**Background**

A builder of CNC machining centres needs an AC servo motor for the horizontal feed axes of its machines, complete with absolute encoder, shaft coupling and cable plugs. The machines run two or three shifts a day among coolant and chips, and a stopped axis costs a shift. Its fitters change motors and encoders on site.

**Goals**

- 2 kW at 3000 rpm (6.37 N m), 32 N m peak, and 12 N m held at standstill.
- Position known after a power cut, without homing.
- 20,000 hours at 3000 rpm with 800 N across the shaft, 70 mm in front of the mounting face. At most 2000 N there, and 980 N along the shaft.
- Encoder exchangeable with the motor in place.
- A premium product: reliability comes before price.

**Constraints**

- 3,000 a year. Longer motors on the same mounting will follow.
- Mounting: 114.3 mm register, four M12 bolts on a 200 mm circle, tightened from behind.
- Shaft: plain, 35 mm, reaching 79 mm from the face. The ball screw's plain 20 mm journal ends 81 mm from the face, in a 90 mm bore.
- At most 200 mm behind the face without plugs and cables, 200 mm wide, 220 mm above the axis with plugs, and 20 kg in all.
- Existing drive: 350 V between lines, 28 A peak, 5 V and a battery line for the encoder, serial data.
- Cable connectors to MIL-DTL-5015: shell 22 for power, shell 20 for the encoder.
- 0 to 40 C. IP65, the shaft's passage excepted.
- The maker machines, grinds, winds, welds and paints in house. It buys castings, forgings, extrusions, pressings, mouldings, rubber parts and circuit boards.

## Design

**Torque inside 200 mm**

The hard pair of demands is 32 N m at peak and 200 mm behind the face. Torque grows with the bore squared times the stack length. The bolts and the 200 mm width let me use a frame 178 square, which holds a stator 160 across. I give it a 102 bore and a 55 stack: 32 / (2π × 0.051² × 0.055) is about 36 kPa of shear at the gap, reasonable for short peaks with NdFeB magnets. An 80 bore would need 55 × (102/80)² = 89 mm of stack. That is 34 mm more, and the motor would pass 200.

Length also decides the winding. Coils that span several slots cross each other at the ends and stand out far. I put one coil on each of twelve teeth, with eight poles; these coils stand out only 13 mm past the stack. Both bearings then reach into the coil ends.

Each coil has 36 turns of 1.32 wire, four in series to a phase. I estimate 81 V between lines per 1000 rpm when warm, which gives 81 × √3 / 104.7 = 1.34 N m/A. Rated torque takes 4.8 A. The peak should take about 25 A and 315 V, inside the drive's 28 A and 350 V. More turns would eat the voltage margin, fewer the current margin.

Twelve slots and eight poles cog 24 times a turn, every 15 degrees. I split the magnets into two rows set 7.5 degrees apart, so that one row's cogging opposes the other's.

**Stator and its heat**

The laminations are 0.5 mm electrical steel, stamped as whole rings and bonded. Separate teeth would take more copper, but they bring seams and a joining operation. The price of the ring is a lane kept free in each slot for the winding needle. A moulded PPS ring on each end guides the wire. Each slot has a liner that stands out 4 mm, which makes 4.3 mm of creepage where IEC 60664-1 asks 4 at 400 V. PET film alone is usually rated for 130 C; I take it faced with aramid paper, which is usually rated for 155.

At 12 N m the current is 9 A, and 3 × 9² × 0.33 ohm = 80 W cold, perhaps 110 W hot. That heat must reach the frame, so the stack is shrunk in with 0.28 mm. Aluminium outgrows steel by 0.0018 mm per kelvin at this diameter; the loosest fit, 0.21, would let go near 135 C. A spring pin only steers the stack as it drops in.

**Housing**

The frame is extruded 6063, sawn to 104 mm and bored. A cast frame would need a new die for each longer motor; this one needs another saw length. Its corner channels leave an 18 mm M12 head 1 mm clear of the floor, and a key reaches it from behind. By my estimate frame and brackets weigh 3.9 kg; in iron they would weigh about 10.4 and push the motor past 20 kg.

The front bracket carries the 16 mm flange with its solid corners, which would trap pores in a pressure die. I pour it in A356 in a gravity die and turn register, spigot and bearing seat. Two M8 jacking holes free a stuck register. Rear bracket, pedestal and encoder housing have thin walls and are pressure die-cast in A380.

**Shaft, bearings and side load**

The front bearing, a 6208, is fixed. A laser-cut steel keeper clamps its outer ring, and a collar and a circlip hold its inner ring. The rear one, a 6007, slides under a 120 N wave washer, so heat cannot load the pair.

The bearings' middles are 81 mm apart, and the load acts 92 mm in front of the first. So 800 N gives 800 × 173/81 = 1,710 N in front and 910 N behind. With ratings of about 29 and 16 kN, that is 27,000 and 30,000 hours at 3000 rpm.

At 2000 N the worst section is the circlip groove, 37.5 across: 2000 × 83 mm bends it to 32 MPa. Even tripled for the sharp corner, that is 96 MPa, where C45 bears some 250 in rotating bending. A push of 980 N runs through circlip and keeper, 327 N to each of three M4 screws.

The rotor core is solid C45, shrunk on the shaft. Sixteen magnets are bonded between lugs and banded with glass yarn. At 3000 rpm a 25 g magnet pulls outward with 0.025 × 314² × 0.047 = 116 N, little for the band. The air gap is 0.7 mm.

**An encoder that comes off whole**

I could glue a magnet to the motor shaft and read it directly. Then each exchange would lose the sensor's trim, and the shaft's movement would show in the reading. So the encoder has its own two small bearings, magnet and board, and is trimmed on the bench. An optical disc would be more accurate; I choose a magnetic sensor because oil mist doesn't blind it. The battery line keeps the turn count alive.

An Oldham coupling takes up the offset between the shafts: two milled steel hubs and a moulded acetal insert. Its spring fingers hold each tang against a fixed flank and remove backlash. A wall round the hub lets the encoder seat only when the tang lies in its slot. Half a turn is two whole electrical cycles, so either way round works.

**Coupling and cables**

Both shafts are plain, so the coupling clamps. It is turned from C45 with both bores in one chucking. An M8 screw at 35 N m pulls 35 / (0.2 × 0.008) = 21.9 kN. That is past the 21.2 kN proof load of class 8.8, so the parts list, which names no class yet, must ask for 12.9. On the 20 mm journal, friction of 0.15 on both halves then holds 2 × 0.15 × 21.9 kN × 10 mm = 66 N m, twice the peak; the lever of the clamp's arms adds to that. The head of the motor-end screw sweeps 70. In a coupling 66 across it would stand out, and could catch a hand or a sleeve when the motor runs unmounted, so the coupling is 72 across. Both screws are M8 × 25; the tip of an M8 × 35 would sweep 78.

The power receptacle stands on a pedestal, and elbow plugs turn the cables backward. The top of the power plug's clamp is about 200 mm above the axis. A straight plug of some 50 mm, its 25 mm clamp and a 40 mm bend of the cable would reach 121 + 115 = 236. Plugs with split shells are not sealed, and coolant would reach them even out of direct spray. So both plugs and their clamps are dearer, sealed ones, rated IP65 when mated. Three leads drop from the receptacle through a bushed window to the rear coil ends, with slack so that the receptacle can be lifted for soldering. The earth lead is screwed to bare frame metal under the pedestal.

O-rings seal both brackets and the encoder. Flat gaskets seal pedestal and receptacles, foam the encoder's lid, and an FKM lip the shaft.

**Assembly and service**

The frame goes to 180 C and the wound stator drops onto its step. The rotor is pressed through the front bearing in its bracket, then circlip and seal follow from the front. This group enters the stator and is screwed down. The rear bracket, leads and pedestal come next, then the encoder, and the coupling last. To change an encoder, the fitter pushes the power cable aside, pulls one plug and undoes four M4 screws. Direct current in the winding then lines up the rotor, and the remaining angle is stored.

**Check against the brief**

- 2 kW, 32 N m peak, drive limits: to be tested; estimated at 25 A and 315 V.
- 12 N m at standstill: to be tested for the temperatures of winding and frame.
- Bearing life: met by calculation against fatigue, 27,000 hours at the worse bearing. Not shown for the grease sealed inside: its life must be worked out at the bearings' running temperature, and a longer-lived grease ordered if it falls short of 20,000.
- 2000 N and 980 N: met, 32 MPa nominal in the groove.
- Length: met, 179.6 mm to the lid's screw heads. Width: met, 180. Height: met as drawn, about 200 above the axis; the make of sealed plug is still to be chosen, and its drawing checked against the 20 mm left.
- 90 mm bore: met, the coupling is 72 across and its screws stay within that.
- Mass: met, estimated at 16.7 kg.
- Mounting, shaft, journal and connectors: met; register 114.3, four 13.5 mm holes on 200, shaft 35 reaching 79, 24.5 mm of the journal inside the coupling, shells 22 and 20.
- The drive's 5 V, battery line and serial data: wired, but no protocol is named yet. The buyer must give it before the encoder's board is released.
- Position after a power cut, 0 to 40 C: to be tested.
- Encoder exchange in place: met.
- IP65: to be tested, with both sealed plugs mated.
- Volume and longer motors: met by the choice of processes. Price: not costed.

Some weak spots remain. The magnetic encoder is less accurate than an optical one. The rigid coupling forgives no misalignment; any error loads the bearings. This stays open: the offset that brings 800 N must be worked out with the buyer's ball screw and its bearings, and if his machines can't keep within it, a flexible clamp coupling has to take its place. The winding has no sensor of its own, so the drive must guard it by a heat model. The liners with their 155 C, not the wire, set that limit. The frame must stay cooler, well below the 135 C at which the loosest stack would let go; the standstill test must show that too. Whether the existing drive has such a heat model, the buyer has still to say; if not, the coil ends need a sensor, wired to free contacts of the power receptacle.

design.py (build123d, millimetres) builds the pieces and their assembly, and ends with product, the parts list, where each made piece names the folder of its shop programs. Its other words: bodies: what moves as one, the first standing still; joins: how the copies of a body hold; joints: a tree, each at 0 in the pose drawn; cables: drawn only; order: each copy with the way it comes from, and how far; show: about six seconds of the product at work; stands: false if it is held, hung or bolted down; mounted: what a wall, door or bench holds; part_of: the larger machine; in_place: wound, tied or threaded where it sits; carries: the load of its use; yearly: how many are made in a year; spec: the ratings, loads, sizes and flows of such a product; drives: what moves each axis; tolerances: datums, sizes and fits that matter, by piece. Part 1 of 2:

FILE: design.py
"""Flange-mounted AC servo motor, 2 kW at 3000 rpm, with its encoder, shaft coupling and elbow plugs.

Round pieces are built about z. Stations (names that end in _AT) are measured along the shaft from the mounting face toward the encoder.
Angles about the shaft start at the far side and rise over the top.
"""
from functools import cache
from math import cos, hypot, radians, sin, sqrt, tan

from build123d import *


# Castings
STOCK, POURED_STOCK = 0.5, 1.1  # for machining, on pressure and on gravity die castings
DRAFT = 1  # outside
CORE_DRAFT = 3  # in pockets and cored holes
LEAD_IN = 0.5

# Mounting flange
FLANGE, FLANGE_T, FLANGE_CIRCLE, FLANGE_BLEND = 180, 16, 230, 12
AXIS_HEIGHT = FLANGE / 2
MOUNT_PCD, MOUNT_D = 200, 13.5  # for four M12 bolts, to ISO 273
JACK_PCD, JACK_ANGLE = 212, 142
PILOT_D, PILOT_H, PILOT_BORE, PILOT_FLOOR = 114.3, 3, 104, -1.5
UNDERCUT_W, UNDERCUT, HOLE_BREAK = 3, 0.3, 0.4  # the groove at the pilot's root, and the countersink of each hole in the mounting face
POCKET_IN, POCKET_OUT, POCKET_FLOOR, SPOKE_W, SPOKE_ANGLE = 35, 44, 5.5, 12, 56
FRONT_WEB, FRONT_BOSS_D, RIB_W = 5.5, 94, 3.5
TIE_PCD, TIE_ANGLE, TIE_D, TIE_LENGTH, TIE_SINK_D, TIE_SINK = 186, 32, 8, 20, 15, 8.3
TIE_TAPPED = 19

# Frame
FRAME, LOBE, CHANNEL_FLOOR, LOBE_R, CHANNEL_R = 178, 58, 90, 4, 7
FRAME_AT, REAR_AT = FLANGE_T, 120
FRAME_L = REAR_AT - FRAME_AT
FRONT_BORE, STATOR_BORE = 158, 160  # the step between them stops the stator
SPIGOT_L, SPIGOT_WALL, SPIGOT_FIT = 6, 3.8, 0.015  # as H6/m6: from 0.01 loose to 0.04 tight, which keeps the bearings in line
CORD, GROOVE_W, GROOVE_DEPTH, GROOVE_FROM = 2, 2.65, 1.5, 1.4  # O-rings on the bracket spigots
EYE_SPOTS = [(-49, 84), (49, 62)]  # across, station
EYE_TURNS = [-36, 18]
EYE_OUT, EYE_IN, EYE_COLLAR, EYE_H, EYE_SHANK, EYE_TAPPED = 33, 20, 17, 37, 13, 15.5
WINDOW_D, WINDOW_AT, WINDOW_SINK_D, WINDOW_SINK = 12, 105.5, 18, 6.2  # way for the phase leads, sunk to leave a wall for its bushing
BUSHING_D, BUSHING_BORE, BUSHING_HEAD, BUSHING_L, BUSHING_WALL, BUSHING_BARB = 15, 10, 1.5, 5, 3, 0.4
EARTH_SPOT, TERMINAL_T, LOCK_WASHER = (16, 97), 0.8, (4.1, 7.6, 0.9)  # DIN 127 B
KEY_AT, KEY_D, KEY_L, KEY_WALL = 82, 3, 10, 0.6  # ISO 8752; driven first, it steers a notch of the stator as that drops in

# Rear bracket
REAR_T, REAR_WEB, REAR_EDGE = 12, 4, 1.2
RIM_CORE_R, RIM_CORE_DEPTH = 83.2, 5.5
RIM_PINS = [(14, (46, 77.5)), (11, (80.3, -34.5)), (11, (80.3, 33.5))]  # cores in a quarter of the rim: diameter, place
PAD, PAD_H, PAD_CIRCLE, PAD_PCD, PAD_ANGLE = 86, 2, 106, 90, 40
PAD_TAPPED = 9
ENCODER_AT = REAR_AT + REAR_T + PAD_H
REGISTER_D, REGISTER_L, REGISTER_PLAY = 75, 5, 0.03
WELL_D, WELL_FLOOR_D, WELL_AT, WELL_HOLE = 70, 60, 116.5, 36.5

# Bearings and seals: bore, outside, width
SEAL = (40, 58, 8)
SEAL_AT, SEAL_STOP_D, SEAL_PRESS = -1, 54, 0.2
RING_PRESS, RING_PLAY = 0.014, 0.01  # m5 on the journals; JS6 for the front outer ring, which is clamped, H6 for the rear one, which slides
FRONT_BEARING, FRONT_BEARING_AT = (40, 80, 18), 13  # 6208
REAR_BEARING, REAR_BEARING_AT = (35, 62, 14), 96  # 6007
CREEP_RING, CREEP_GROOVE_W = (61.5, 1.5), 2  # a greased O-ring in the rear seat keeps the outer ring from turning when the bracket is warm
RELIEF_D, RELIEF_AT = 71, 9.5  # room for the circlip
CLIP_D, CLIP_T, CLIP_SLOT = 37.5, 1.75, 1.85  # DIN 471, size 40
WAVE_H = 2.8
REAR_WAVE = (61.6, 52.3, 0.7, WAVE_H)  # outside, inside, strip, fitted height; 5.5 high when free
KEEPER_AT = FRONT_BEARING_AT + FRONT_BEARING[2]
BOSS_AT = KEEPER_AT - 0.2  # the bearing stands proud of its boss, so that the keeper clamps the outer ring
KEEPER_OD, KEEPER_T, KEEPER_PCD, KEEPER_EAR = 90, 2.5, 91, 11
M4_LENGTH, M4_TAPPED = 12, 11.5

# Stator
TEETH, SHEET, SHEETS, STACK_AT = 12, 0.5, 110, 39
STACK = SHEETS * SHEET
STATOR_ID, STATOR_SHRINK = 102, 0.28  # the frame goes on at 180 C; at its loosest, 0.21, the fit carries 600 N m at 100 C and lets go at 133 C
TOOTH_W, YOKE_Y, SHOE_Y, SHOE_W, SHOE_SLOPE = 15, 69, 54.3, 22.6, 35
NOTCH_W, NOTCH_DEPTH = 4, 1.8
PEGS, PEG_D, PEG_PLAY, PEG_L, PEG_Y, PEG_BOSS_D = 4, 3, 0.4, 3, 73, 5.5
LINER_T, LINER_PROUD = 0.3, 4  # the liners stand out past the stack: 4.3 of creepage from coil to iron, where IEC 60664-1 asks 4 at 400 V
LINER_L, FOOT_T = STACK + 2 * LINER_PROUD, LINER_PROUD + 0.2
BOBBIN_W, BOBBIN_T, BOBBIN_R, GUIDE_T, GUIDE_H, BACK_GUIDE_T, HOOP_Y = 15.6, FOOT_T + 1.8, 1.5, 1.8, 14, 2.4, 71.5
WIRE_D, COIL_Y = 1.42, 55.2  # wire 1.32 over its enamel; the coils leave a lane of 3.5 for the winding needle
ROW_TURNS = [3, 4, 4, 4, 4, 4, 4, 4, 5]  # four coils a phase: 0.33 ohm; between lines at 1000 rpm 86 V cold and 81 V warm, so 6.4 N m at 4.8 A

# Rotor
POLES, SKEW = 8, 7.5
CORE_D, CORE_BORE, CORE_SHRINK, CORE_RECESS_D, CORE_RECESS = 90, 45, 0.05, 72, 4  # at its loosest the shrink fit carries 960 N m
MAGNET_T, MAGNET_EDGE, MAGNET_W, MAGNET_CROWN = 4.8, 2.5, 33, 22  # the crown in degrees; its shoulders fall away, against cogging
BOND = 0.15  # toughened epoxy with glass beads of this size, which bears the unlike growth of magnet and core
LUG_H, LUG_L, LUG_PLAY, LUG_RELIEF_D, LAND_W, LAND_H = 2, 3, 0.1, 3, 1, 1  # lugs at the core's ends set pitch and skew and take torque; a land parts the rows
MAGNET_L = (STACK - LAND_W) / 2 - 0.1
BAND_T, BAND_RESIN = 0.5, 0.03  # leaves an air gap of 0.7

# Shaft
SHAFT_D, SHAFT_OUT, SHAFT_SHOULDER = 35, 79, -4
COLLAR_D, BACK_COLLAR_D = 50, 41
SHAFT_END_AT, NECK_D, TANG_AT = 115, 14, 119.5
TRACK_D = SEAL[0] - 0.2  # under the lip; the front bearing passes over it without touching
STUB_D, STUB_L, STUB_FLAT, STUB_PLAY = 8, 3.5, 3.2, 0.02  # centres and keys a tang hub, whose floor is clamped on its end
FRONT_JOURNAL, CORE_SEAT, REAR_JOURNAL = FRONT_BEARING[0] + RING_PRESS, CORE_BORE + CORE_SHRINK, REAR_BEARING[0] + RING_PRESS
CENTRE_D = 6  # 60 degree centre for turning and grinding
CENTRE_DEPTH = CENTRE_D / 2 / tan(radians(30))

# Oldham coupling to the encoder
TANG_L, TANG_HUB_D, TANG_SPAN, TANG_W, TANG_T, TANG_BLEND = 9, 14, 30, 6, 5.5, 2.2
TANG_NOSE_D, TANG_SINK_D, TANG_SINK, TANG_CHANNEL, TANG_CHANNEL_DEPTH = 10.5, 10, 4, 3, 2.5
INSERT_D, INSERT_HOLE, INSERT_T, INSERT_WALL, INSERT_JAW, INSERT_FLOAT = 21, 12, 2, 1.6, 3.5, 0.75
# Two spring fingers hold each tang against a fixed flank with 5 N each, and take up tolerance, heat and wear. Hot and relaxed they still
# pass 0.02 N m without backlash, twice what the encoder asks when the bare motor starts at peak torque
FINGER_ROOT, FINGER_L, FINGER_GAP, FINGER_BEND = 22, 9.5, 0.4, 0.3
INSERT_AT = TANG_AT + TANG_L + INSERT_FLOAT + INSERT_T / 2

# Encoder, measured from its pad
ENC_D, ENC_L, ENC_WALL, ENC_FLANGE_T, ENC_SPIGOT_L = 80, 39, 3, 5, 4.5
ENC_CORD, ENC_GROOVE_W, ENC_GROOVE_DEPTH, ENC_GROOVE_FROM = 1.5, 2, 1.25, 1
ENC_WELL_D, ENC_WEB_Z, ENC_BOSS_D = 67, 8, 23
ENC_BEARING, ENC_RIB_D = (8, 16, 5), 13  # 688, on both sides of a rib in the bore
ENC_RING_PRESS, ENC_RING_BOND, ENC_RING_PLAY = 0.005, 0.02, 0.01  # k5 on the journal; the front ring is bonded against the rib, the rear one slides
ENC_WAVE = (15.6, 12.8, 0.2, 0.9)  # 1.9 high when free; behind the rib, it preloads both bearings with 20 N, and a push on the tang goes into the rib
ENC_FRONT_Z = 2 * INSERT_AT - TANG_AT - ENCODER_AT
ENC_BACK_Z = ENC_FRONT_Z + 15
TARGET_D, TARGET_T, TARGET_Z, CUP_D, CUP_DEPTH, CUP_BOND = 10, 2.5, ENC_BACK_Z + 2, 13, 2, 0.04
SENSOR_H, SENSOR_GAP = 1.1, 1.1
BOARD_D, BOARD_T, BOARD_Z, POST_D, POST_PCD, POST_ANGLE = 58, 1.6, TARGET_Z + TARGET_T + SENSOR_GAP + SENSOR_H, 7, 49, 30
BOARD_HOLE, BOARD_PLUG = 3.5, (0, 17)  # the plug lies under the lid, so the board stays in place once it is trimmed
DOWEL_D, DOWEL_L, DOWEL_IN, DOWEL_PRESS, DOWEL_PLAY, DOWEL_SLOT, DOWEL_ANGLES = 3, 8, 5.5, 0.02, 0.05, 4, (300, 180)
LID_D, LID_T, LID_DOME_D, LID_DOME, LID_PCD, LID_BOSS_D = 78.6, 2.2, 56, 2, 69, 9
FOAM_T, LID_COLLAR_D, LID_COLLAR_H = 3, 5.2, 2  # the lid's collars seat on the bosses, and its foam gasket is then squeezed by a third
M3_LENGTH, M3_TAPPED = 8, 8
TURRET_W, TURRET_TOP, TURRET_FLOOR, TURRET_WAY_D, TURRET_WAY_Z = 39, 58, 39, 14, 23

# Power pedestal
PEDESTAL_AT, PEDESTAL_H, PEDESTAL_SKIRT, PEDESTAL_R = 96, 21, 3.5, 3
PEDESTAL_FOOT, PEDESTAL_TOP = (45, 59), (43, 44)  # along the shaft, across it
PEDESTAL_WALL, PEDESTAL_HOLE, PEDESTAL_SCREW, RECEPTACLE_TAPPED = 3, 32, 30, 6
GASKET_T, GASKET_SET = 1, 0.8  # free, and squeezed; under the receptacles it is the screws' 0.7 N m that sets this
RECESS = [side - 2 for side in PEDESTAL_FOOT]  # the gasket lies sunk in the frame, and the pedestal's edge seats on metal

# MIL-DTL-5015 connectors: shell 22 (thread 1-3/8-18 UNEF) for power, shell 20 (1-1/4-18 UNEF) for the encoder
POWER = dict(thread=34.925, flange=41.3, holes=31.75, nut_z=10, nut=40.5, shell=36.5, rise=58, reach=25, pin=2.4, rings=[(0, 1), (9.5, 7)], roll=32)
FEEDBACK = dict(thread=31.75, flange=38.1, holes=29.4, nut_z=6.5, nut=37.3, shell=33.3, rise=58.5, reach=25, pin=1.6, rings=[(4, 5), (9.5, 12)], roll=38)
UNEF_PITCH = 25.4 / 18
SOCKET_FLANGE_T, SOCKET_DEPTH, SOCKET_BACK, SOCKET_CUPS, SOCKET_WALL = 3.2, 16, 6, 3, 2.3
NUT_GRIP, NUT_H, ELBOW_Z, ELBOW_END_D = 12, 18, 21.5, 31.5
CLAMP_THREAD, CLAMP_GRIP, CLAMP_D, CLAMP_L, BOOT_D = 30.2, 9, 34.5, 16, 20  # one sealed clamp fits both shells
POWER_CABLE_D, FEEDBACK_CABLE_D = 9.5, 8

# Rigid clamp coupling
COUPLING_D, COUPLING_L, COUPLING_AT, COUPLING_ANGLE = 72, 70, -105.5, 36
LOAD_BORE, LOAD_BORE_L, COUPLING_PLAY = 20, 25, 0.02
SLIT_W, CROSS_SLIT_W, CROSS_SLIT_IN, CROSS_SLIT_PAST = 1, 2, 17.5, (7, 2)
SAW_D, SAW_STOP = 50, (4, 11)  # the slitting saw, and how far from the axis its middle stops; at the load's end it nicks the far wall
PINCH_IN, PINCH_OFF, PINCH_SEAT, PINCH_SINK_D = 8.5, (22, 25), 8.5, 14  # tightened to 35 N m, the smaller bore holds 99 N m
PINCH_LENGTH = 25  # heads and tips stay inside the rim

CLEARANCE = {3: 3.4, 4: 4.5, 8: 9}
PITCH = {3: 0.5, 4: 0.7, 8: 1.25}
UP = (Align.CENTER, Align.CENTER, Align.MIN)
DOWN = (Align.CENTER, Align.CENTER, Align.MAX)


def polar(r, angle):
    return r * cos(radians(angle)), r * sin(radians(angle))


def circle_of(pcd, count, first):
    return [polar(pcd / 2, first + k * 360 / count) for k in range(count)]


def square_of(pitch):
    return circle_of(pitch * sqrt(2), 4, 45)


def turned_by(point, angle):
    x, y = point[:2]
    return (x * cos(radians(angle)) - y * sin(radians(angle)), x * sin(radians(angle)) + y * cos(radians(angle)), *point[2:])


def lean(height, angle=DRAFT):
    return height * tan(radians(angle))


MOUNT_SPOTS = circle_of(MOUNT_PCD, 4, 45)
JACK_SPOTS = circle_of(JACK_PCD, 2, JACK_ANGLE)
TIE_SPOTS = circle_of(TIE_PCD, 4, TIE_ANGLE)
FLANGE_HOLES = [(MOUNT_D, MOUNT_SPOTS), (TIE_D, JACK_SPOTS), (TIE_SINK_D, TIE_SPOTS)]
KEEPER_SPOTS = circle_of(KEEPER_PCD, 3, SPOKE_ANGLE)
PAD_SPOTS = circle_of(PAD_PCD, 4, PAD_ANGLE)
POST_SPOTS = circle_of(POST_PCD, 3, POST_ANGLE)
DOWEL_SPOTS = [polar(POST_PCD / 2, angle) for angle in DOWEL_ANGLES]
LID_SPOTS = circle_of(LID_PCD, 4, 45)


def outline(corners, plane=Plane.XY):
    """A sketch through corners (x, y) or (x, y, radius)."""
    with BuildSketch() as sketch:
        with BuildLine():
            Polyline(*[c[:2] for c in corners], close=True)
        make_face()
        for x, y, radius in (c for c in corners if len(c) == 3):
            fillet(sketch.vertices().sort_by_distance((x, y, 0))[0], radius)
    face = sketch.face()
    return plane * Sketch([face if face.normal_at().Z > 0 else -face])


def half_section(*corners):
    """The sketch to revolve about z: corners (r, z) or (r, z, radius)."""
    return outline(corners, Plane.XZ)


def clipped_square(side, circle, blend, z):
    with BuildSketch(Plane.XY.offset(z)) as sketch:
        Rectangle(side, side)
        Circle(circle / 2, mode=Mode.INTERSECT)
        fillet(sketch.vertices(), blend)
    return sketch.sketch


def core_pin(d, root, tip, draft=CORE_DRAFT):
    """A pin of the die, d across at its rounded tip, that grows toward its root."""
    with BuildPart() as pin:
        revolve(half_section((0, root), (d / 2 + lean(abs(tip - root), draft), root), (d / 2, tip, 1.5), (0, tip)), Axis.Z)
    return pin.part


def drilled(d, depth):
    """A blind hole down from z = 0: d wide for depth, then the tap drill's run-out and point."""
    core, deep = (d - PITCH[d]) / 2, depth + 2 * PITCH[d]
    with BuildPart() as hole:
        revolve(half_section((0, 0), (d / 2, 0), (d / 2, -depth), (core, -depth), (core, -deep), (0, -deep - lean(core, 20))), Axis.Z)
    return hole.part


def frame_corners():
    """The cross-shaped outline of frame and rear bracket; its corner channels let a key reach the mounting bolts."""
    foot = CHANNEL_FLOOR * sqrt(2) - LOBE
    quarter = [(FRAME / 2, LOBE, LOBE_R), (foot, LOBE, CHANNEL_R), (LOBE, foot, CHANNEL_R), (LOBE, FRAME / 2, LOBE_R)]
    return [turned_by(c, 90 * k) for k in range(4) for c in quarter]


def spigot_corners(d, length, way, form, face=0):
    """From the root of a spigot to its end, with a lead-in. form: its oversize, and the O-ring's groove (from, width, depth)."""
    over, start, width, depth = form
    r = (d + over) / 2
    steps = [(r, 0), (r, start), (d / 2 - depth, start), (d / 2 - depth, start + width), (r, start + width), (r, length - LEAD_IN), (r - LEAD_IN, length)]
    return [(x, face + way * z) for x, z in steps]


BRACKET_SPIGOT = (SPIGOT_FIT, GROOVE_FROM, GROOVE_W, GROOVE_DEPTH)
ENCODER_SPIGOT = (-REGISTER_PLAY, ENC_GROOVE_FROM, ENC_GROOVE_W, ENC_GROOVE_DEPTH)


# ---------------------------------------------------------------- housing

@cache
def front_bracket_casting():
    """Poured in a gravity die, which bears the solid corners of the flange."""
    stock = POURED_STOCK
    back, rim, top = FLANGE_T + stock, FLANGE_T + SPIGOT_L + stock, BOSS_AT + stock
    pilot, spigot, boss = PILOT_D / 2 + stock, FRONT_BORE / 2 + stock, FRONT_BOSS_D / 2
    wall = FRONT_BORE / 2 - SPIGOT_WALL
    with BuildPart() as casting:
        extrude(clipped_square(FLANGE, FLANGE_CIRCLE, FLANGE_BLEND, back), -(back + stock), taper=DRAFT)
        # pilot in front; spigot and bearing boss behind
        revolve(half_section((0, PILOT_FLOOR), (PILOT_BORE / 2 - 0.2, PILOT_FLOOR, 0.8), (PILOT_BORE / 2, -PILOT_H - stock), (pilot, -PILOT_H - stock),
                             (pilot + 0.2, -stock, 1.5), (spigot + 3, -stock),
                             (spigot + 3, back), (spigot + 0.2, back, 1.5), (spigot, rim), (boss + KEEPER_EAR, rim), (boss + KEEPER_EAR, top), (0, top)), Axis.Z)
        # the hollow behind the web, with six ribs and a lug for each of the keeper's screws
        with BuildPart(mode=Mode.SUBTRACT) as hollow:
            section = half_section((boss - lean(top - FRONT_WEB, 2), top), (boss, FRONT_WEB, 2.5), (wall - lean(rim - FRONT_WEB, 2), FRONT_WEB, 2.5), (wall, rim),
                                   (wall, top))
            revolve(section.rotate(Axis.Z, SPOKE_ANGLE + 30), Axis.Z)
            with BuildSketch(Plane.XY.offset(FRONT_WEB - 1)):
                with PolarLocations((boss + wall) / 2, 6, SPOKE_ANGLE):
                    Rectangle(wall - boss + 5, RIB_W + 2)
            extrude(amount=FLANGE_T - FRONT_WEB - 1, taper=2, mode=Mode.SUBTRACT)
            fillet(hollow.edges(Select.NEW), 1.6)
            with BuildSketch(Plane.XY.offset(top)):
                with Locations(KEEPER_SPOTS):
                    Circle(KEEPER_EAR / 2 - 0.5)
            extrude(amount=FRONT_WEB - 1 - top, taper=-1.5, mode=Mode.SUBTRACT)
        # cored bore
        seal, stop, relief, seat = (d / 2 - stock for d in (SEAL[1], SEAL_STOP_D, RELIEF_D, FRONT_BEARING[1]))
        seal_end = SEAL_AT + SEAL[2] - stock
        revolve(half_section((0, -PILOT_H), (seal + 0.15, -PILOT_H), (seal - 0.15, seal_end, 1.5), (stop + 0.1, seal_end), (stop - 0.1, RELIEF_AT + stock),
                             (relief - 0.1, RELIEF_AT + stock, 1.5),
                             (relief + 0.1, FRONT_BEARING_AT + stock), (seat - 0.35, FRONT_BEARING_AT + stock, 1.5), (seat + 0.1, top), (0, top)), Axis.Z,
                mode=Mode.SUBTRACT)
        # three curved pockets round the seal
        with BuildPart(mode=Mode.SUBTRACT) as pockets:
            with BuildSketch(Plane.XY.offset(PILOT_FLOOR)) as mouths:
                Circle(POCKET_OUT)
                Circle(POCKET_IN, mode=Mode.SUBTRACT)
                with PolarLocations(POCKET_IN, 3, SPOKE_ANGLE):
                    Rectangle(POCKET_IN, SPOKE_W, mode=Mode.SUBTRACT)
                fillet(mouths.vertices(), 2)
            extrude(amount=POCKET_FLOOR - PILOT_FLOOR, taper=CORE_DRAFT)
            fillet(pockets.edges().group_by(Axis.Z)[-1], 1.5)
        # cored leads for the mounting holes and the screw heads; the heavy place opposite each screw is cored from behind
        with Locations(MOUNT_SPOTS):
            add(core_pin(MOUNT_D - 2 * stock - 1.5, -stock, back + 2, 2), mode=Mode.SUBTRACT)
        with Locations(TIE_SPOTS):
            add(core_pin(TIE_SINK_D - 2 * stock - 0.8, -stock, TIE_SINK - stock), mode=Mode.SUBTRACT)
        with PolarLocations(TIE_PCD / 2 - 2, 4, 91 - TIE_ANGLE):
            add(core_pin(10, back, FRONT_WEB), mode=Mode.SUBTRACT)
    return casting.part


def front_bore_corners():
    seal, stop, relief, seat = (d / 2 for d in (SEAL[1], SEAL_STOP_D, RELIEF_D, FRONT_BEARING[1]))
    seal_end = SEAL_AT + SEAL[2]
    return [(seal + LEAD_IN, PILOT_FLOOR), (seal, PILOT_FLOOR + 1), (seal, seal_end), (stop, seal_end), (stop, RELIEF_AT), (relief, RELIEF_AT),
            (relief, FRONT_BEARING_AT), (seat, FRONT_BEARING_AT), (seat, BOSS_AT - LEAD_IN), (seat + LEAD_IN, BOSS_AT)]


def make_front_bracket():
    far, rim, pilot = FLANGE_CIRCLE, FLANGE_T + SPIGOT_L, PILOT_D / 2
    with BuildPart() as bracket:
        add(front_bracket_casting())
        # turned: mounting face and pilot, joint face and spigot, seats of seal and bearing
        revolve(half_section((far, 0), (pilot, 0), (pilot, LEAD_IN - PILOT_H), (pilot - LEAD_IN, -PILOT_H), (0, -PILOT_H), (0, -10), (far, -10)), Axis.Z,
                mode=Mode.SUBTRACT)
        revolve(half_section((far, FLANGE_T), *spigot_corners(FRONT_BORE, SPIGOT_L, 1, BRACKET_SPIGOT, FLANGE_T), (FRONT_BOSS_D * 0.6, rim),
                             (FRONT_BOSS_D * 0.6, BOSS_AT), (0, BOSS_AT), (0, BOSS_AT + 5), (far, BOSS_AT + 5)), Axis.Z, mode=Mode.SUBTRACT)
        revolve(half_section((0, PILOT_FLOOR), *front_bore_corners(), (0, BOSS_AT)), Axis.Z, mode=Mode.SUBTRACT)
        with Locations(Plane.YX):
            with Locations([(y, x) for x, y in MOUNT_SPOTS]):
                Hole(MOUNT_D / 2)
            with Locations([(y, x) for x, y in JACK_SPOTS]):
                Hole(TIE_D / 2)
            with Locations([(y, x) for x, y in TIE_SPOTS]):
                CounterBoreHole(CLEARANCE[TIE_D] / 2, TIE_SINK_D / 2, TIE_SINK)
        for d, spots in FLANGE_HOLES:
            with Locations(spots):
                Cone(d / 2 + HOLE_BREAK, d / 2, HOLE_BREAK, align=UP, mode=Mode.SUBTRACT)
        with BuildSketch():
            Circle(pilot + UNDERCUT_W)
            Circle(pilot, mode=Mode.SUBTRACT)
        extrude(amount=UNDERCUT, mode=Mode.SUBTRACT)
        with Locations([(x, y, BOSS_AT) for x, y in KEEPER_SPOTS]):
            add(drilled(4, M4_TAPPED), mode=Mode.SUBTRACT)
    return bracket.part


def frame_bore_corners():
    step = STACK_AT - FRAME_AT
    return [(FRONT_BORE / 2 + 0.6, 0), (FRONT_BORE / 2, 1), (FRONT_BORE / 2, step), (STATOR_BORE / 2, step), (STATOR_BORE / 2, FRAME_L - 1),
            (STATOR_BORE / 2 + 0.6, FRAME_L)]


def on_frame_top(across, station, below=0):
    return Location((across, FRAME / 2 - below, station - FRAME_AT), (-90, 0, 0))


RECEPTACLE_SPOTS = [(x, PEDESTAL_AT + z) for x, z in square_of(POWER["holes"])]


def make_frame():
    with BuildPart() as frame:
        extrude(outline(frame_corners()), FRAME_L)
        revolve(half_section((0, 0), *frame_bore_corners(), (0, FRAME_L)), Axis.Z, mode=Mode.SUBTRACT)
        with Locations([Location((x, y, z), (turn, 0, 0)) for x, y in TIE_SPOTS for z, turn in ((0, 180), (FRAME_L, 0))]):
            add(drilled(TIE_D, TIE_TAPPED), mode=Mode.SUBTRACT)
        with Locations([on_frame_top(*spot) for spot in EYE_SPOTS]):
            add(drilled(8, EYE_TAPPED), mode=Mode.SUBTRACT)
        # under the pedestal: the gasket's recess, the screws, the lead window, the earth screw and the stator's pin
        with BuildSketch(Plane(on_frame_top(0, PEDESTAL_AT))):
            RectangleRounded(*RECESS[::-1], PEDESTAL_R)
        extrude(amount=-GASKET_SET, mode=Mode.SUBTRACT)
        with Locations([on_frame_top(*spot, GASKET_SET) for spot in RECEPTACLE_SPOTS]):
            add(drilled(3, RECEPTACLE_TAPPED), mode=Mode.SUBTRACT)
        for spot, d, deep in (((0, WINDOW_AT), WINDOW_SINK_D, WINDOW_SINK), ((0, WINDOW_AT), WINDOW_D, 15), (EARTH_SPOT, 4, 15), ((0, KEY_AT), KEY_D, 15)):
            with Locations(on_frame_top(*spot)):
                Cylinder(d / 2, deep, align=DOWN, mode=Mode.SUBTRACT)
    return frame.part


REAR_SEAT_END = REAR_BEARING_AT + REAR_BEARING[2] + WAVE_H - REAR_AT
CREEP_Z, CREEP_GROOVE_D = REAR_BEARING_AT + REAR_BEARING[2] / 2 - REAR_AT, CREEP_RING[0] + 2 * CREEP_RING[1]


@cache
def rear_bracket_casting():
    roof, pad, floor = REAR_T - REAR_WEB, REAR_T + PAD_H + STOCK, WELL_AT - REAR_AT
    rim, nose = -SPIGOT_L - STOCK, REAR_BEARING_AT - REAR_AT - STOCK
    spigot, wall, seat, well = STATOR_BORE / 2 + STOCK, STATOR_BORE / 2 - SPIGOT_WALL, REAR_BEARING[1] / 2, WELL_D / 2
    with BuildPart() as casting:
        extrude(outline(frame_corners(), Plane.XY.offset(-STOCK)), REAR_T + STOCK, taper=DRAFT)
        fillet(casting.edges().group_by(Axis.Z)[-1], REAR_EDGE)
        extrude(clipped_square(PAD + 0.6, PAD_CIRCLE + 0.6, 2, REAR_T), PAD_H + STOCK, taper=7)
        fillet([e for e in casting.edges().filter_by_position(Axis.Z, REAR_T - 0.01, REAR_T + 0.01) if e.center().length < PAD_CIRCLE * 0.6], 0.8)
        # spigot and bearing boss, with the ribbed hollow between them
        revolve(half_section((0, 0), (spigot + 1.2, 0), (spigot + 1.2, -STOCK), (spigot + 0.2, -STOCK, 0.8), (spigot, rim), (seat + 12, rim), (seat + 12, nose),
                             (0, nose)), Axis.Z)
        with BuildPart(mode=Mode.SUBTRACT) as hollow:
            revolve(half_section((seat + 5.5, nose), (seat + 6.3, REAR_SEAT_END - 2, 5), (well + 4.5, floor + 1, 5), (well + 5.5, roof, 2),
                                 (wall - lean(roof - rim, 2), roof, 2), (wall, rim), (wall, nose)), Axis.Z)
            with BuildSketch(Plane.XY.offset(-STOCK)):
                with PolarLocations((well + wall) / 2, 8, PAD_ANGLE):
                    Rectangle(wall - well + 4, RIB_W)
            extrude(amount=REAR_T, taper=-2, mode=Mode.SUBTRACT)
            fillet(hollow.edges(Select.NEW), 1)
            with BuildSketch(Plane.XY.offset(2)):
                with PolarLocations(PAD_PCD / 2 - 4, 4, PAD_ANGLE):
                    SlotCenterToCenter(8, 7.6)
            extrude(amount=REAR_T, taper=-CORE_DRAFT, mode=Mode.SUBTRACT)
            fillet(hollow.edges(Select.NEW).filter_by(lambda e: e.center().Z > 1.9), 0.6)
        # the rim is cored from the joint face
        revolve(half_section((RIM_CORE_R - 1.35, -STOCK), (RIM_CORE_R - 1.05, RIM_CORE_DEPTH, 0.8), (RIM_CORE_R + 1.05, RIM_CORE_DEPTH, 0.8),
                             (RIM_CORE_R + 1.35, -STOCK)), Axis.Z, mode=Mode.SUBTRACT)
        for d, spot in RIM_PINS:
            with PolarLocations(0, 4), Locations(spot):
                add(core_pin(d, -2, roof), mode=Mode.SUBTRACT)
        # the encoder's well and the cored bearing seat
        register, hole, step = REGISTER_D / 2 - STOCK, WELL_HOLE / 2 - STOCK, pad - REGISTER_L
        revolve(half_section((0, pad), (register + 0.1, pad), (register - 0.1, step, 0.8), (well + 0.3, step), (well, floor + 4.5, 2),
                             (WELL_FLOOR_D / 2 + 1, floor + STOCK, 1), (hole + 0.1, floor + STOCK),
                             (hole - 0.1, REAR_SEAT_END - STOCK), (seat - STOCK - 0.25, REAR_SEAT_END - STOCK, 0.8), (seat - STOCK + 0.2, nose), (0, nose)), Axis.Z,
                mode=Mode.SUBTRACT)
        with Locations(TIE_SPOTS):
            add(core_pin(TIE_SINK_D - 1.2, REAR_T, REAR_T + STOCK - TIE_SINK, 2), mode=Mode.SUBTRACT)
    return casting.part


def rear_seat_corners():
    seat, nose = (REAR_BEARING[1] + RING_PLAY) / 2, REAR_BEARING_AT - REAR_AT
    return [(seat + LEAD_IN, nose), (seat, nose + LEAD_IN), (seat, REAR_SEAT_END), (WELL_HOLE / 2, REAR_SEAT_END)]


def register_corners():
    pad = REAR_T + PAD_H
    return [(REGISTER_D / 2 + LEAD_IN, pad), (REGISTER_D / 2, pad - 0.8), (REGISTER_D / 2, pad - REGISTER_L), (WELL_D / 2 - 1, pad - REGISTER_L)]


def make_rear_bracket():
    far, pad, floor, nose = FLANGE_CIRCLE, REAR_T + PAD_H, WELL_AT - REAR_AT, REAR_BEARING_AT - REAR_AT
    with BuildPart() as bracket:
        add(rear_bracket_casting())
        # turned: joint face and spigot, bearing seat, pad, register and the floor of the well
        revolve(half_section((far, 0), *spigot_corners(STATOR_BORE, SPIGOT_L, -1, BRACKET_SPIGOT), (WELL_D * 0.8, -SPIGOT_L), (WELL_D * 0.8, nose), (0, nose),
                             (0, nose - 5), (far, nose - 5)), Axis.Z, mode=Mode.SUBTRACT)
        revolve(half_section((0, nose), *rear_seat_corners(), (WELL_HOLE / 2, floor), (WELL_FLOOR_D / 2 - 1, floor), (WELL_FLOOR_D / 2, floor + STOCK),
                             (WELL_FLOOR_D / 2, pad - REGISTER_L), *register_corners()[::-1],
                             (PAD_CIRCLE, pad), (PAD_CIRCLE, pad + 5), (0, pad + 5)), Axis.Z, mode=Mode.SUBTRACT)
        with Locations((0, 0, CREEP_Z)):
            Cylinder(CREEP_GROOVE_D / 2, CREEP_GROOVE_W, mode=Mode.SUBTRACT)
        with Locations([(x, y, REAR_T) for x, y in TIE_SPOTS]):
            CounterBoreHole(CLEARANCE[TIE_D] / 2, TIE_SINK_D / 2, TIE_SINK)
        with Locations([(x, y, pad) for x, y in PAD_SPOTS]):
            add(drilled(4, PAD_TAPPED), mode=Mode.SUBTRACT)
    return bracket.part


def make_bearing_keeper():
    with BuildPart() as keeper:
        with BuildSketch() as flat:
            Circle(KEEPER_OD / 2)
            with Locations(KEEPER_SPOTS):
                Circle(KEEPER_EAR / 2)
            fillet([v for v in flat.vertices() if abs(Vector(v).length - KEEPER_OD / 2) < 0.01 and abs(v.Y) > 0.01], 4)
            Circle(RELIEF_D / 2, mode=Mode.SUBTRACT)
            with Locations(KEEPER_SPOTS):
                Circle(CLEARANCE[4] / 2, mode=Mode.SUBTRACT)
        extrude(amount=KEEPER_T)
    return keeper.part


def cross_room(a, b, c, plane):
    """A room that reaches a and b from its middle, and leaves its corners solid beyond c, for screws."""
    quarter = [(a, c, 1.5), (c, c, 3), (c, b, 1.5)]
    half = quarter + [(-x, y, r) for x, y, r in quarter[::-1]]
    return outline(half + [(-x, -y, r) for x, y, r in half], plane)


def pedestal_room(length, width, z):
    return cross_room(length / 2 - PEDESTAL_WALL, width / 2 - PEDESTAL_WALL, POWER["holes"] / 2 - 4.2 - lean(z, CORE_DRAFT), Plane.XY.offset(z))


@cache
def pedestal_casting():
    roof, screw = PEDESTAL_H - PEDESTAL_WALL, POWER["holes"] / 2
    with BuildPart() as casting:
        for z, sides in ((-STOCK, [s + 0.3 for s in PEDESTAL_FOOT]), (PEDESTAL_SKIRT, PEDESTAL_FOOT), (PEDESTAL_H + STOCK, PEDESTAL_TOP)):
            with BuildSketch(Plane.XY.offset(z)):
                RectangleRounded(*sides, PEDESTAL_R)
        loft(ruled=True)
        room = loft([pedestal_room(*PEDESTAL_FOOT, -STOCK), pedestal_room(PEDESTAL_TOP[0], PEDESTAL_TOP[1] + 2, roof)], ruled=True, mode=Mode.PRIVATE)
        add(room.fillet(1, room.edges().group_by(Axis.Z)[-1]), mode=Mode.SUBTRACT)
        add(core_pin(PEDESTAL_HOLE - 0.2, -STOCK, PEDESTAL_H + 3, 2), mode=Mode.SUBTRACT)
        # each corner is cored round its screw
        for x, y in square_of(2):
            for z, far, d in ((-STOCK, 7.5, 5.6), (roof - 1, 1, 4.4)):
                with BuildSketch(Plane.XY.offset(z)), Locations((x * (screw + 0.3), y * (screw + far / 2 - 0.2))):
                    SlotCenterToCenter(far, d, 90)
            loft(ruled=True, mode=Mode.SUBTRACT)
    return casting.part


def make_pedestal():
    with BuildPart() as pedestal:
        add(pedestal_casting())
        Box(FLANGE, FLANGE, PEDESTAL_H, align=UP, mode=Mode.INTERSECT)  # both faces are milled
        with Locations(square_of(POWER["holes"])):
            Hole(CLEARANCE[3] / 2)
    return pedestal.part


def make_pedestal_gasket():
    with BuildPart() as gasket:
        with BuildSketch():
            sides = [side - 0.4 for side in RECESS]
            RectangleRounded(*sides, PEDESTAL_R)
            add(pedestal_room(*sides, 0), mode=Mode.SUBTRACT)
            with Locations(square_of(POWER["holes"])):
                Circle(CLEARANCE[3] / 2, mode=Mode.SUBTRACT)
        extrude(amount=GASKET_T)
    return gasket.part


# ---------------------------------------------------------------- stator

TOOTH_PITCH = 360 / TEETH
SHOE_TIP = (SHOE_W / 2, SHOE_Y - lean((SHOE_W - TOOTH_W) / 2, SHOE_SLOPE))


def slot_corners():
    """The slot to the right of the top tooth; it runs on into the bore."""
    flank = [(TOOTH_W / 2, YOKE_Y, 2 * LINER_T), (TOOTH_W / 2, SHOE_Y, 2 * LINER_T), (*SHOE_TIP, 0.3), (SHOE_W / 2 - 0.6, STATOR_ID / 2 - 4)]
    return [(lean(YOKE_Y, TOOTH_PITCH / 2), YOKE_Y), *flank, *[turned_by((-c[0], *c[1:]), -TOOTH_PITCH) for c in flank[::-1]]]


def make_stator_lamination():
    rim = (STATOR_BORE + STATOR_SHRINK) / 2
    with BuildPart() as lamination:
        with BuildSketch():
            Circle(rim)
            Circle(STATOR_ID / 2, mode=Mode.SUBTRACT)
            with PolarLocations(0, TEETH):
                add(outline(slot_corners()), mode=Mode.SUBTRACT)
                with Locations((0, rim)):
                    RectangleRounded(NOTCH_W, 2 * NOTCH_DEPTH, 0.3, mode=Mode.SUBTRACT)
                with Locations((0, PEG_Y)):
                    Circle(PEG_D / 2, mode=Mode.SUBTRACT)
        extrude(amount=SHEET)
    return lamination.part


def liner_corners():
    """Round the whole slot from the tip of one shoe to the tip of the next, and back on the coils' side."""
    x, t = TOOTH_W / 2, LINER_T
    lift = polar(t, 90 - SHOE_SLOPE)
    half = [(lean(YOKE_Y, TOOTH_PITCH / 2), YOKE_Y, 2 * t), (x, YOKE_Y, 2 * t), (x, SHOE_Y, 2 * t), SHOE_TIP, (SHOE_TIP[0] + lift[0], SHOE_TIP[1] + lift[1]),
            (x + t, SHOE_Y + lean(t, (90 - SHOE_SLOPE) / 2), t), (x + t, YOKE_Y - t, t), (lean(YOKE_Y - t, TOOTH_PITCH / 2), YOKE_Y - t, t)]
    return half + [turned_by((-c[0], *c[1:]), -TOOTH_PITCH) for c in half[-2:0:-1]]


def make_slot_liner():
    """It springs open in its slot, and the end rings' guides stop it at both ends."""
    with BuildPart() as liner:
        extrude(outline(liner_corners()), LINER_L / 2, both=True)
    return liner.part


COIL_OUT = COIL_Y + len(ROW_TURNS) * WIRE_D
PEG_SPOTS = circle_of(2 * PEG_Y, PEGS, TOOTH_PITCH)


def make_stator_end_ring():
    inner, outer, stem, yoke, wing = COIL_Y - 0.1, COIL_OUT + 0.1, TOOTH_W / 2 - 0.15, YOKE_Y + 0.15, 17.3
    with BuildPart() as ring:
        # a hoop on the yoke and a hollow foot on each tooth lie between the ends of the liners
        with BuildSketch() as foot:
            RegularPolygon(HOOP_Y, TEETH, major_radius=False, rotation=TOOTH_PITCH / 2)
            with Locations(PEG_SPOTS):
                Circle(PEG_BOSS_D / 2)
            RegularPolygon(yoke, TEETH, major_radius=False, rotation=TOOTH_PITCH / 2, mode=Mode.SUBTRACT)
            with PolarLocations(0, TEETH), Locations((0, inner - GUIDE_T)):
                Rectangle(2 * stem, yoke + 1 - inner + GUIDE_T, align=(Align.CENTER, Align.MIN))
            fillet([v for v in foot.vertices() if abs(Vector(v).length - hypot(stem, yoke)) < 0.01], 0.8)
            with PolarLocations(0, TEETH), Locations((0, (inner + outer) / 2)):
                RectangleRounded(2 * (stem - GUIDE_T), outer - inner - 1, 1.5, mode=Mode.SUBTRACT)
        extrude(amount=FOOT_T)
        # the saddles that the wire turns over
        saddle = [(-BOBBIN_W / 2, FOOT_T), (BOBBIN_W / 2, FOOT_T), (BOBBIN_W / 2, BOBBIN_T, BOBBIN_R), (-BOBBIN_W / 2, BOBBIN_T, BOBBIN_R)]
        one = extrude(outline(saddle, Plane.XZ.offset(GUIDE_T / 2 - inner)), inner - outer - GUIDE_T, mode=Mode.PRIVATE)
        with PolarLocations(0, TEETH):
            add(one)
        # on each tooth an inner guide, and two outer ones with the wire's way between them; the jumpers are drawn round their backs
        with BuildSketch(Plane.XY.offset(FOOT_T)), PolarLocations(0, TEETH):
            with Locations((0, inner - GUIDE_T / 2)):
                RectangleRounded(SHOE_W + 1.4, GUIDE_T, 0.6)
            with Locations([(side * (wing - 6.5), outer + BACK_GUIDE_T / 2) for side in (-1, 1)]):
                RectangleRounded(13, BACK_GUIDE_T, 0.6)
        extrude(amount=GUIDE_H - FOOT_T, taper=DRAFT)
        with BuildSketch(), Locations(PEG_SPOTS):
            Circle((PEG_D - PEG_PLAY) / 2)
        extrude(amount=-PEG_L, taper=2)
        with BuildSketch(Plane.XY.offset(FOOT_T)), Locations(PEG_SPOTS):
            Circle(PEG_BOSS_D / 2 - 1.5)
        extrude(amount=GUIDE_T - FOOT_T, taper=2, mode=Mode.SUBTRACT)
    return ring.part


def make_coil():
    length = STACK + 2 * BOBBIN_T
    with BuildPart() as coil:
        for row, turns in enumerate(ROW_TURNS):
            build = turns * WIRE_D
            with BuildSketch(Plane.XZ.offset(-COIL_Y - row * WIRE_D)):
                RectangleRounded(BOBBIN_W + 2 * build, length + 2 * build, BOBBIN_R + build)
            layer = extrude(amount=-WIRE_D, mode=Mode.PRIVATE)
            add(layer.chamfer(0.45, None, layer.edges().filter_by(Plane.XZ)))
        with BuildSketch(Plane.XZ):
            RectangleRounded(BOBBIN_W, length, BOBBIN_R)
        extrude(amount=-STATOR_BORE, mode=Mode.SUBTRACT)
    return coil.part


# ---------------------------------------------------------------- rotor

TRACK_END = SEAL_AT + SEAL[2] - 0.2


def shaft_corners():
    """From the output end to the encoder's stub, without the circlip's groove."""
    diameters = SHAFT_D, TRACK_D, FRONT_JOURNAL, COLLAR_D, CORE_SEAT, BACK_COLLAR_D, REAR_JOURNAL, NECK_D, STUB_D - STUB_PLAY
    out, track, front, collar, core, back, rear, neck, stub = (d / 2 for d in diameters)
    seat, seat_end, end = STACK_AT + CORE_RECESS, STACK_AT + STACK - CORE_RECESS, TANG_AT + STUB_L
    return [(out - 1, -SHAFT_OUT), (out, 1 - SHAFT_OUT), (out, SHAFT_SHOULDER, 1), (track - 1, SHAFT_SHOULDER), (track, SHAFT_SHOULDER + 2.5),
            (track, TRACK_END), (front, TRACK_END + 0.4), (front, KEEPER_AT, 0.6), (collar - LEAD_IN, KEEPER_AT), (collar, KEEPER_AT + LEAD_IN),
            (collar, seat), (core, seat, 0.6), (core, seat_end - 1.5), (core - LEAD_IN, seat_end), (back, seat_end, 0.6), (back, REAR_BEARING_AT),
            (rear, REAR_BEARING_AT, 0.6),
            (rear, SHAFT_END_AT - 1), (rear - 1, SHAFT_END_AT), (neck, SHAFT_END_AT, 1), (neck, TANG_AT - 0.5), (stub, TANG_AT - 0.5),
            (stub, end - 0.3), (stub - 0.3, end)]


STUB_TAPPED = M4_LENGTH - (TANG_L - TANG_SINK - STUB_L) + 1.5
FLAT_Y, FLAT_L = STUB_FLAT - STUB_PLAY / 2, STUB_L + 0.2


def make_shaft():
    with BuildPart() as shaft:
        revolve(half_section((0, -SHAFT_OUT), *shaft_corners(), (0, TANG_AT + STUB_L)), Axis.Z)
        with BuildSketch(Plane.XY.offset(FRONT_BEARING_AT)):
            Circle(COLLAR_D / 2)
            Circle(CLIP_D / 2, mode=Mode.SUBTRACT)
        extrude(amount=-CLIP_SLOT, mode=Mode.SUBTRACT)
        with Locations((0, 0, -SHAFT_OUT)):
            Cone(CENTRE_D / 2, 0, CENTRE_DEPTH, align=UP, mode=Mode.SUBTRACT)
        with Locations((0, 0, TANG_AT + STUB_L)):
            add(drilled(4, STUB_TAPPED), mode=Mode.SUBTRACT)
            with Locations((0, FLAT_Y + STUB_D / 2)):
                Box(STUB_D, STUB_D, FLAT_L, align=DOWN, mode=Mode.SUBTRACT)
    return shaft.part


def core_corners():
    """One end of the rotor core, from the rim to the bore; the recess takes the balancing putty."""
    r, recess, bore = CORE_D / 2 + LUG_H, CORE_RECESS_D / 2, CORE_BORE / 2
    return [(r, 0.3), (r - 0.3, 0), (recess, 0), (recess, CORE_RECESS, 1.5), (bore + 1, CORE_RECESS), (bore, CORE_RECESS + 1)]


def lug_outline(turn):
    """The core's end, with a bed for each magnet; a relief beside each lug clears the magnet's edge."""
    r, half = CORE_D / 2, (MAGNET_W + LUG_PLAY) / 2
    corner = sqrt((r + BOND) ** 2 - half**2) + 0.2
    with BuildSketch() as end:
        Circle(r + LUG_H)
        with PolarLocations(corner + LUG_H * 2, POLES, turn):
            Rectangle(LUG_H * 4, 2 * half, mode=Mode.SUBTRACT)
        Circle(r)
        with PolarLocations(corner + LUG_H, POLES, turn), GridLocations(1, 2 * half - LUG_RELIEF_D, 1, 2):
            SlotCenterToCenter(LUG_H * 2, LUG_RELIEF_D, mode=Mode.SUBTRACT)
    return end.sketch


def make_rotor_core():
    r, land = CORE_D / 2, (STACK - LAND_W) / 2
    half = [(r + LAND_H, land), (r, land), (r, LUG_L), (r + LUG_H, LUG_L), *core_corners()]
    with BuildPart() as core:
        revolve(half_section(*half, *[(c[0], STACK - c[1], *c[2:]) for c in half[::-1]]), Axis.Z)
        for turn, z in ((0, 0), (SKEW, STACK - LUG_L)):
            with BuildSketch(Plane.XY.offset(z)):
                Circle(r + 2 * LUG_H)
                add(lug_outline(turn), mode=Mode.SUBTRACT)
            extrude(amount=LUG_L, mode=Mode.SUBTRACT)
    return core.part


def make_magnet():
    seat, half = CORE_D / 2 + BOND, MAGNET_W / 2
    foot, crown = sqrt(seat**2 - half**2), [polar(CORE_D / 2 + MAGNET_T, side * MAGNET_CROWN / 2) for side in (1, 0, -1)]
    with BuildPart() as magnet:
        with BuildSketch():
            with BuildLine():
                ThreePointArc((foot, -half), (seat, 0), (foot, half))
                Polyline((foot, half), (foot + MAGNET_EDGE, half), crown[0])
                ThreePointArc(*crown)
                Polyline(crown[-1], (foot + MAGNET_EDGE, -half), (foot, -half))
            make_face()
        extrude(amount=MAGNET_L)
    return magnet.part


def make_magnet_band():
    with BuildPart() as band:
        with BuildSketch():
            Circle(CORE_D / 2 + MAGNET_T + BAND_T)
            Circle(CORE_D / 2 + MAGNET_T + BAND_RESIN, mode=Mode.SUBTRACT)
        extrude(amount=STACK - 4)
    return band.part


def hub_socket():
    """The stub's seat."""
    with BuildSketch() as socket:
        Circle(STUB_D / 2)
        with Locations((0, STUB_FLAT + STUB_D / 2)):
            Rectangle(STUB_D, STUB_D, mode=Mode.SUBTRACT)
        with Locations((0, STUB_FLAT - 1.5)):
            SlotCenterToCenter(2 * sqrt((STUB_D / 2) ** 2 - STUB_FLAT**2), 3)
    return socket.sketch


SOCKET_MOUTH = [(STUB_D / 2 + 0.3, 0), (STUB_FLAT - 0.2, STUB_D / 2 + 0.5 - STUB_FLAT)]


def make_tang_hub():
    with BuildPart() as hub:
        revolve(half_section((0, 0), (TANG_NOSE_D / 2, 0), (TANG_HUB_D / 2, 1), (TANG_HUB_D / 2, TANG_L - TANG_T), (0, TANG_L - TANG_T)), Axis.Z)
        with BuildSketch(Plane.XY.offset(TANG_L)) as tangs:
            Rectangle(TANG_SPAN + 2, TANG_W)
            Circle(TANG_SPAN / 2, mode=Mode.INTERSECT)
            Circle(TANG_HUB_D / 2)
            fillet([v for v in tangs.vertices() if abs(v.X) < TANG_HUB_D / 2 and abs(v.Y) > 1], TANG_BLEND)
        extrude(amount=-TANG_T)
        with BuildSketch(Plane.XY.offset(TANG_L)):
            with PolarLocations(TANG_SPAN / 2, 2):
                SlotOverall(TANG_SPAN - TANG_HUB_D - 1, TANG_CHANNEL)
        extrude(amount=-TANG_CHANNEL_DEPTH, mode=Mode.SUBTRACT)
        with Locations((0, 0, TANG_L)):
            CounterBoreHole(CLEARANCE[4] / 2, TANG_SINK_D / 2, TANG_SINK)
        revolve(half_section((0, 0), *SOCKET_MOUTH, (0, SOCKET_MOUTH[1][1])), Axis.Z, mode=Mode.SUBTRACT)
        extrude(hub_socket(), STUB_L, mode=Mode.SUBTRACT)
    return hub.part

def insert_finger(side):
    """From its root at the end of an arm in to the bead that bears on the tang, as it stands when free."""
    face, bead, back = TANG_W / 2 + FINGER_GAP, FINGER_ROOT - FINGER_L, TANG_W / 2 + FINGER_GAP + INSERT_WALL
    corners = [(FINGER_ROOT + INSERT_WALL, back, 1), (FINGER_ROOT + INSERT_WALL, face - 2), (FINGER_ROOT, face - 2), (FINGER_ROOT, face, 0.6), (bead + 1.6, face),
               (bead + 0.4, TANG_W / 2 - FINGER_BEND), (bead - 0.8, TANG_W / 2 - FINGER_BEND), (bead - 0.8, back)]
    return outline([(side * c[0], *c[1:]) for c in corners])


def make_oldham_insert():
    r, flank, span = INSERT_D / 2, TANG_W / 2, 2 * (FINGER_ROOT + INSERT_WALL)
    with BuildPart() as insert:
        Cylinder(r, INSERT_T)
        for way, turn in ((-1, 0), (1, 90)):
            face = Plane.XY.offset(way * INSERT_T / 2).rotated((0, 0, turn))
            # two arms, each with a finger
            with BuildSketch(face):
                with Locations((0, -flank - INSERT_WALL)):
                    Rectangle(span, TANG_W + INSERT_WALL + FINGER_GAP - 2, align=(Align.CENTER, Align.MIN))
                add([insert_finger(side) for side in (-1, 1)])
            extrude(amount=-way * INSERT_T)
            # the fixed flanks, and a wall round the hub that is open only along them: at any other angle the tang lands on it and the encoder won't seat
            with BuildSketch(face):
                Circle(r)
                with Locations((0, -flank - INSERT_WALL)):
                    Rectangle(span, TANG_W + INSERT_WALL + FINGER_GAP - 2, align=(Align.CENTER, Align.MIN))
                Circle(r - INSERT_WALL, mode=Mode.SUBTRACT)
                with Locations((0, -flank)):
                    Rectangle(2 * FINGER_ROOT, TANG_W + FINGER_GAP, align=(Align.CENTER, Align.MIN), mode=Mode.SUBTRACT)
                add([insert_finger(side) for side in (-1, 1)])
            extrude(amount=way * INSERT_JAW)
            # a lead-in along both sides of the slot
            top, out = INSERT_T / 2 + INSERT_JAW, flank + LEAD_IN
            mouth = [(-out, way * top), (-flank, way * (top - 1)), (flank - FINGER_BEND, way * (top - 1.6)), (out, way * top)]
            extrude(outline(mouth, Plane.YZ.rotated((0, 0, turn))), FINGER_ROOT - 1, both=True, mode=Mode.SUBTRACT)
        Hole(INSERT_HOLE / 2)
    return insert.part


def coupling_bore_corners():
    load, motor = LOAD_BORE / 2, (SHAFT_D + COUPLING_PLAY) / 2
    return [(load + LEAD_IN, 0), (load, LEAD_IN), (load, LOAD_BORE_L), (motor, LOAD_BORE_L), (motor, COUPLING_L - LEAD_IN), (motor + LEAD_IN, COUPLING_L)]


PINCH_SPOTS = [(PINCH_OFF[0], PINCH_IN), (-PINCH_OFF[1], COUPLING_L - PINCH_IN)]  # x, z: the load's end, the motor's end


def make_clamp_coupling():
    r = COUPLING_D / 2
    with BuildPart() as coupling:
        revolve(half_section((r, COUPLING_L - 1), (r - 1, COUPLING_L), *coupling_bore_corners()[::-1], (r - 1, 0), (r, 1)), Axis.Z)
        # at each end a cross slit frees half a ring, and a slit along the axis lets its screw draw it shut
        for side, z, past, stop in zip((1, -1), (CROSS_SLIT_IN, COUPLING_L - CROSS_SLIT_IN), CROSS_SLIT_PAST, SAW_STOP):
            with Locations((side * (r - past), 0, z)):
                Box(COUPLING_D, COUPLING_D + 2, CROSS_SLIT_W, mode=Mode.SUBTRACT)
            with BuildSketch(Plane.XZ), Locations((side * (stop + r), z - side * SAW_D / 2)):
                SlotCenterToCenter(COUPLING_D, SAW_D)
            extrude(amount=SLIT_W / 2, both=True, mode=Mode.SUBTRACT)
        for x, z in PINCH_SPOTS:
            with Locations(Location((x, 0, z), (-90, 0, 0))):
                Cylinder(8 / 2, r, align=DOWN, mode=Mode.SUBTRACT)
                Cylinder(CLEARANCE[8] / 2, r, align=UP, mode=Mode.SUBTRACT)
            with BuildSketch(Plane.XZ.offset(-PINCH_SEAT)), Locations((1.5 * x, z)):
                SlotCenterToCenter(abs(x), PINCH_SINK_D)  # the head's seat, open to the rim
            extrude(amount=-r, mode=Mode.SUBTRACT)
    return coupling.part


# ---------------------------------------------------------------- encoder

TURRET_Z = ENC_L / 2
TURRET_SPOTS = [(x, TURRET_Z + z) for x, z in square_of(FEEDBACK["holes"])]
ENC_BOSS = (ENC_FRONT_Z + 0.5, ENC_BACK_Z - 0.5)
ENC_RIB = (ENC_FRONT_Z + ENC_BEARING[2], ENC_BACK_Z - ENC_BEARING[2] - ENC_WAVE[3])


def turret_core():
    """The slide, which hollows the turret from above, down to the round wall."""
    reach, post = TURRET_W / 2 - ENC_WALL + 0.4, FEEDBACK["holes"] / 2 - 2.9
    with BuildPart() as core:
        loft([cross_room(reach + grow, reach + grow, post + grow, Plane((0, y, TURRET_Z), (1, 0, 0), (0, 1, 0))) for y in (ENC_D / 4, 1.5 * ENC_D)
              for grow in [lean(y - TURRET_TOP, 1.6)]], ruled=True)
        Cylinder(TURRET_FLOOR, 2 * ENC_L, mode=Mode.SUBTRACT)
        fillet(core.edges(Select.NEW), 0.8)
    return core.part


@cache
def encoder_housing_casting():
    top, nose, r, bore = ENC_L + STOCK, -ENC_SPIGOT_L - STOCK, ENC_D / 2, ENC_BEARING[1] / 2 - STOCK
    floor, boss, spigot, rib = ENC_WEB_Z + ENC_WALL, ENC_BOSS_D / 2, REGISTER_D / 2 + STOCK, ENC_RIB_D / 2 - STOCK
    with BuildPart() as casting:
        extrude(clipped_square(PAD, PAD_CIRCLE, 2, -STOCK), ENC_FLANGE_T + STOCK, taper=2)
        revolve(half_section((0, nose), (spigot, nose), (spigot + 0.2, -STOCK, 0.8), (r, -STOCK), (r - lean(top), top), (0, top)), Axis.Z)
        extrude(outline([(TURRET_W / 2, 0), (TURRET_W / 2, TURRET_TOP + 1.1), (-TURRET_W / 2, TURRET_TOP + 1.1), (-TURRET_W / 2, 0)], Plane.XY.offset(-STOCK)),
                top + STOCK, taper=DRAFT)
        fillet([e for e in casting.edges().filter_by_position(Axis.Z, ENC_FLANGE_T - 0.1, top - 1) if abs(hypot(*tuple(e @ 0.5)[:2]) - r) < 1], 1)
        # the room for the coupling in front, for magnet and board behind, and the bearing boss between them
        with BuildPart(mode=Mode.SUBTRACT) as room:
            revolve(half_section((0, nose), (ENC_WELL_D / 2 + 0.6, nose), (ENC_WELL_D / 2, ENC_WEB_Z, 1.5), (boss, ENC_WEB_Z, 0.8), (boss - 0.5, ENC_BOSS[0] - STOCK),
                                 (bore + 0.15, ENC_BOSS[0] - STOCK), (bore - 0.1, ENC_RIB[0] - STOCK, 0.6), (rib - 0.1, ENC_RIB[0] - STOCK),
                                 (rib + 0.15, ENC_RIB[1] + STOCK), (bore - 0.1, ENC_RIB[1] + STOCK, 0.6), (bore + 0.15, ENC_BOSS[1] + STOCK),
                                 (boss - 0.5, ENC_BOSS[1] + STOCK), (boss, floor, 1.5), (r - ENC_WALL - 1.5, floor, 1.5), (r - ENC_WALL - 0.6, top), (0, top)), Axis.Z)
            # posts for the board, bosses for the lid
            for spots, d, end, draft in ((POST_SPOTS + DOWEL_SPOTS, POST_D, BOARD_Z + STOCK, 2), (LID_SPOTS, LID_BOSS_D, top + 1, 1)):
                with BuildSketch(Plane.XY.offset(end)), Locations(spots):
                    Circle(d / 2)
                extrude(amount=floor - 1 - end, taper=-draft, mode=Mode.SUBTRACT)
                fillet([e for e in room.edges(Select.NEW) if e.center().Z < top - 1], 0.8)
        add(turret_core(), mode=Mode.SUBTRACT)
    return casting.part


def encoder_bore_corners():
    bonded, rib, loose, (front, back) = (ENC_BEARING[1] + ENC_RING_BOND) / 2, ENC_RIB_D / 2, (ENC_BEARING[1] + ENC_RING_PLAY) / 2, ENC_BOSS
    return [(bonded + 0.3, front), (bonded, front + 0.3), (bonded, ENC_RIB[0]), (rib, ENC_RIB[0]),
            (rib, ENC_RIB[1]), (loose, ENC_RIB[1]), (loose, back - 0.3), (loose + 0.3, back)]


DOWEL_HOLE, DOWEL_DEEP = DOWEL_D - DOWEL_PRESS, DOWEL_IN + 1


def make_encoder_housing():
    far, clear = FLANGE, ENC_BOSS_D / 2 + 2
    with BuildPart() as housing:
        add(encoder_housing_casting())
        revolve(half_section((far, 0), *spigot_corners(REGISTER_D, ENC_SPIGOT_L, -1, ENCODER_SPIGOT), (clear, -ENC_SPIGOT_L), (clear, ENC_BOSS[0]),
                             *encoder_bore_corners(), (clear, ENC_BOSS[1]),
                             (clear, ENC_L), (far, ENC_L), (far, ENC_L + 5), (0, ENC_L + 5), (0, -10), (far, -10)), Axis.Z, mode=Mode.SUBTRACT)
        with Locations(PAD_SPOTS):
            Hole(CLEARANCE[4] / 2)
        with Locations([(x, y, BOARD_Z) for x, y in POST_SPOTS + DOWEL_SPOTS]):
            Cylinder(POST_D / 2 + 0.5, 2, align=UP, mode=Mode.SUBTRACT)
        with Locations([(x, y, BOARD_Z) for x, y in POST_SPOTS]):
            add(drilled(3, M3_TAPPED), mode=Mode.SUBTRACT)
        with Locations([(x, y, BOARD_Z) for x, y in DOWEL_SPOTS]):
            Hole(DOWEL_HOLE / 2, DOWEL_DEEP)
            Hole(DOWEL_D / 2 - 0.1, DOWEL_DEEP + 0.8)
        with Locations([(x, y, ENC_L) for x, y in LID_SPOTS]):
            add(drilled(3, M3_TAPPED), mode=Mode.SUBTRACT)
        # the receptacle's seat, its screws, and the way for its wires
        with Locations(Location((0, TURRET_TOP, TURRET_WAY_Z), (-90, 0, 0))):
            Box(far, far, 5, align=UP, mode=Mode.SUBTRACT)
            Cylinder(TURRET_WAY_D / 2, TURRET_TOP - ENC_D / 2 + 8, align=DOWN, mode=Mode.SUBTRACT)
        with Locations([Location((x, TURRET_TOP, z), (-90, 0, 0)) for x, z in TURRET_SPOTS]):
            add(drilled(3, M3_TAPPED), mode=Mode.SUBTRACT)
    return housing.part
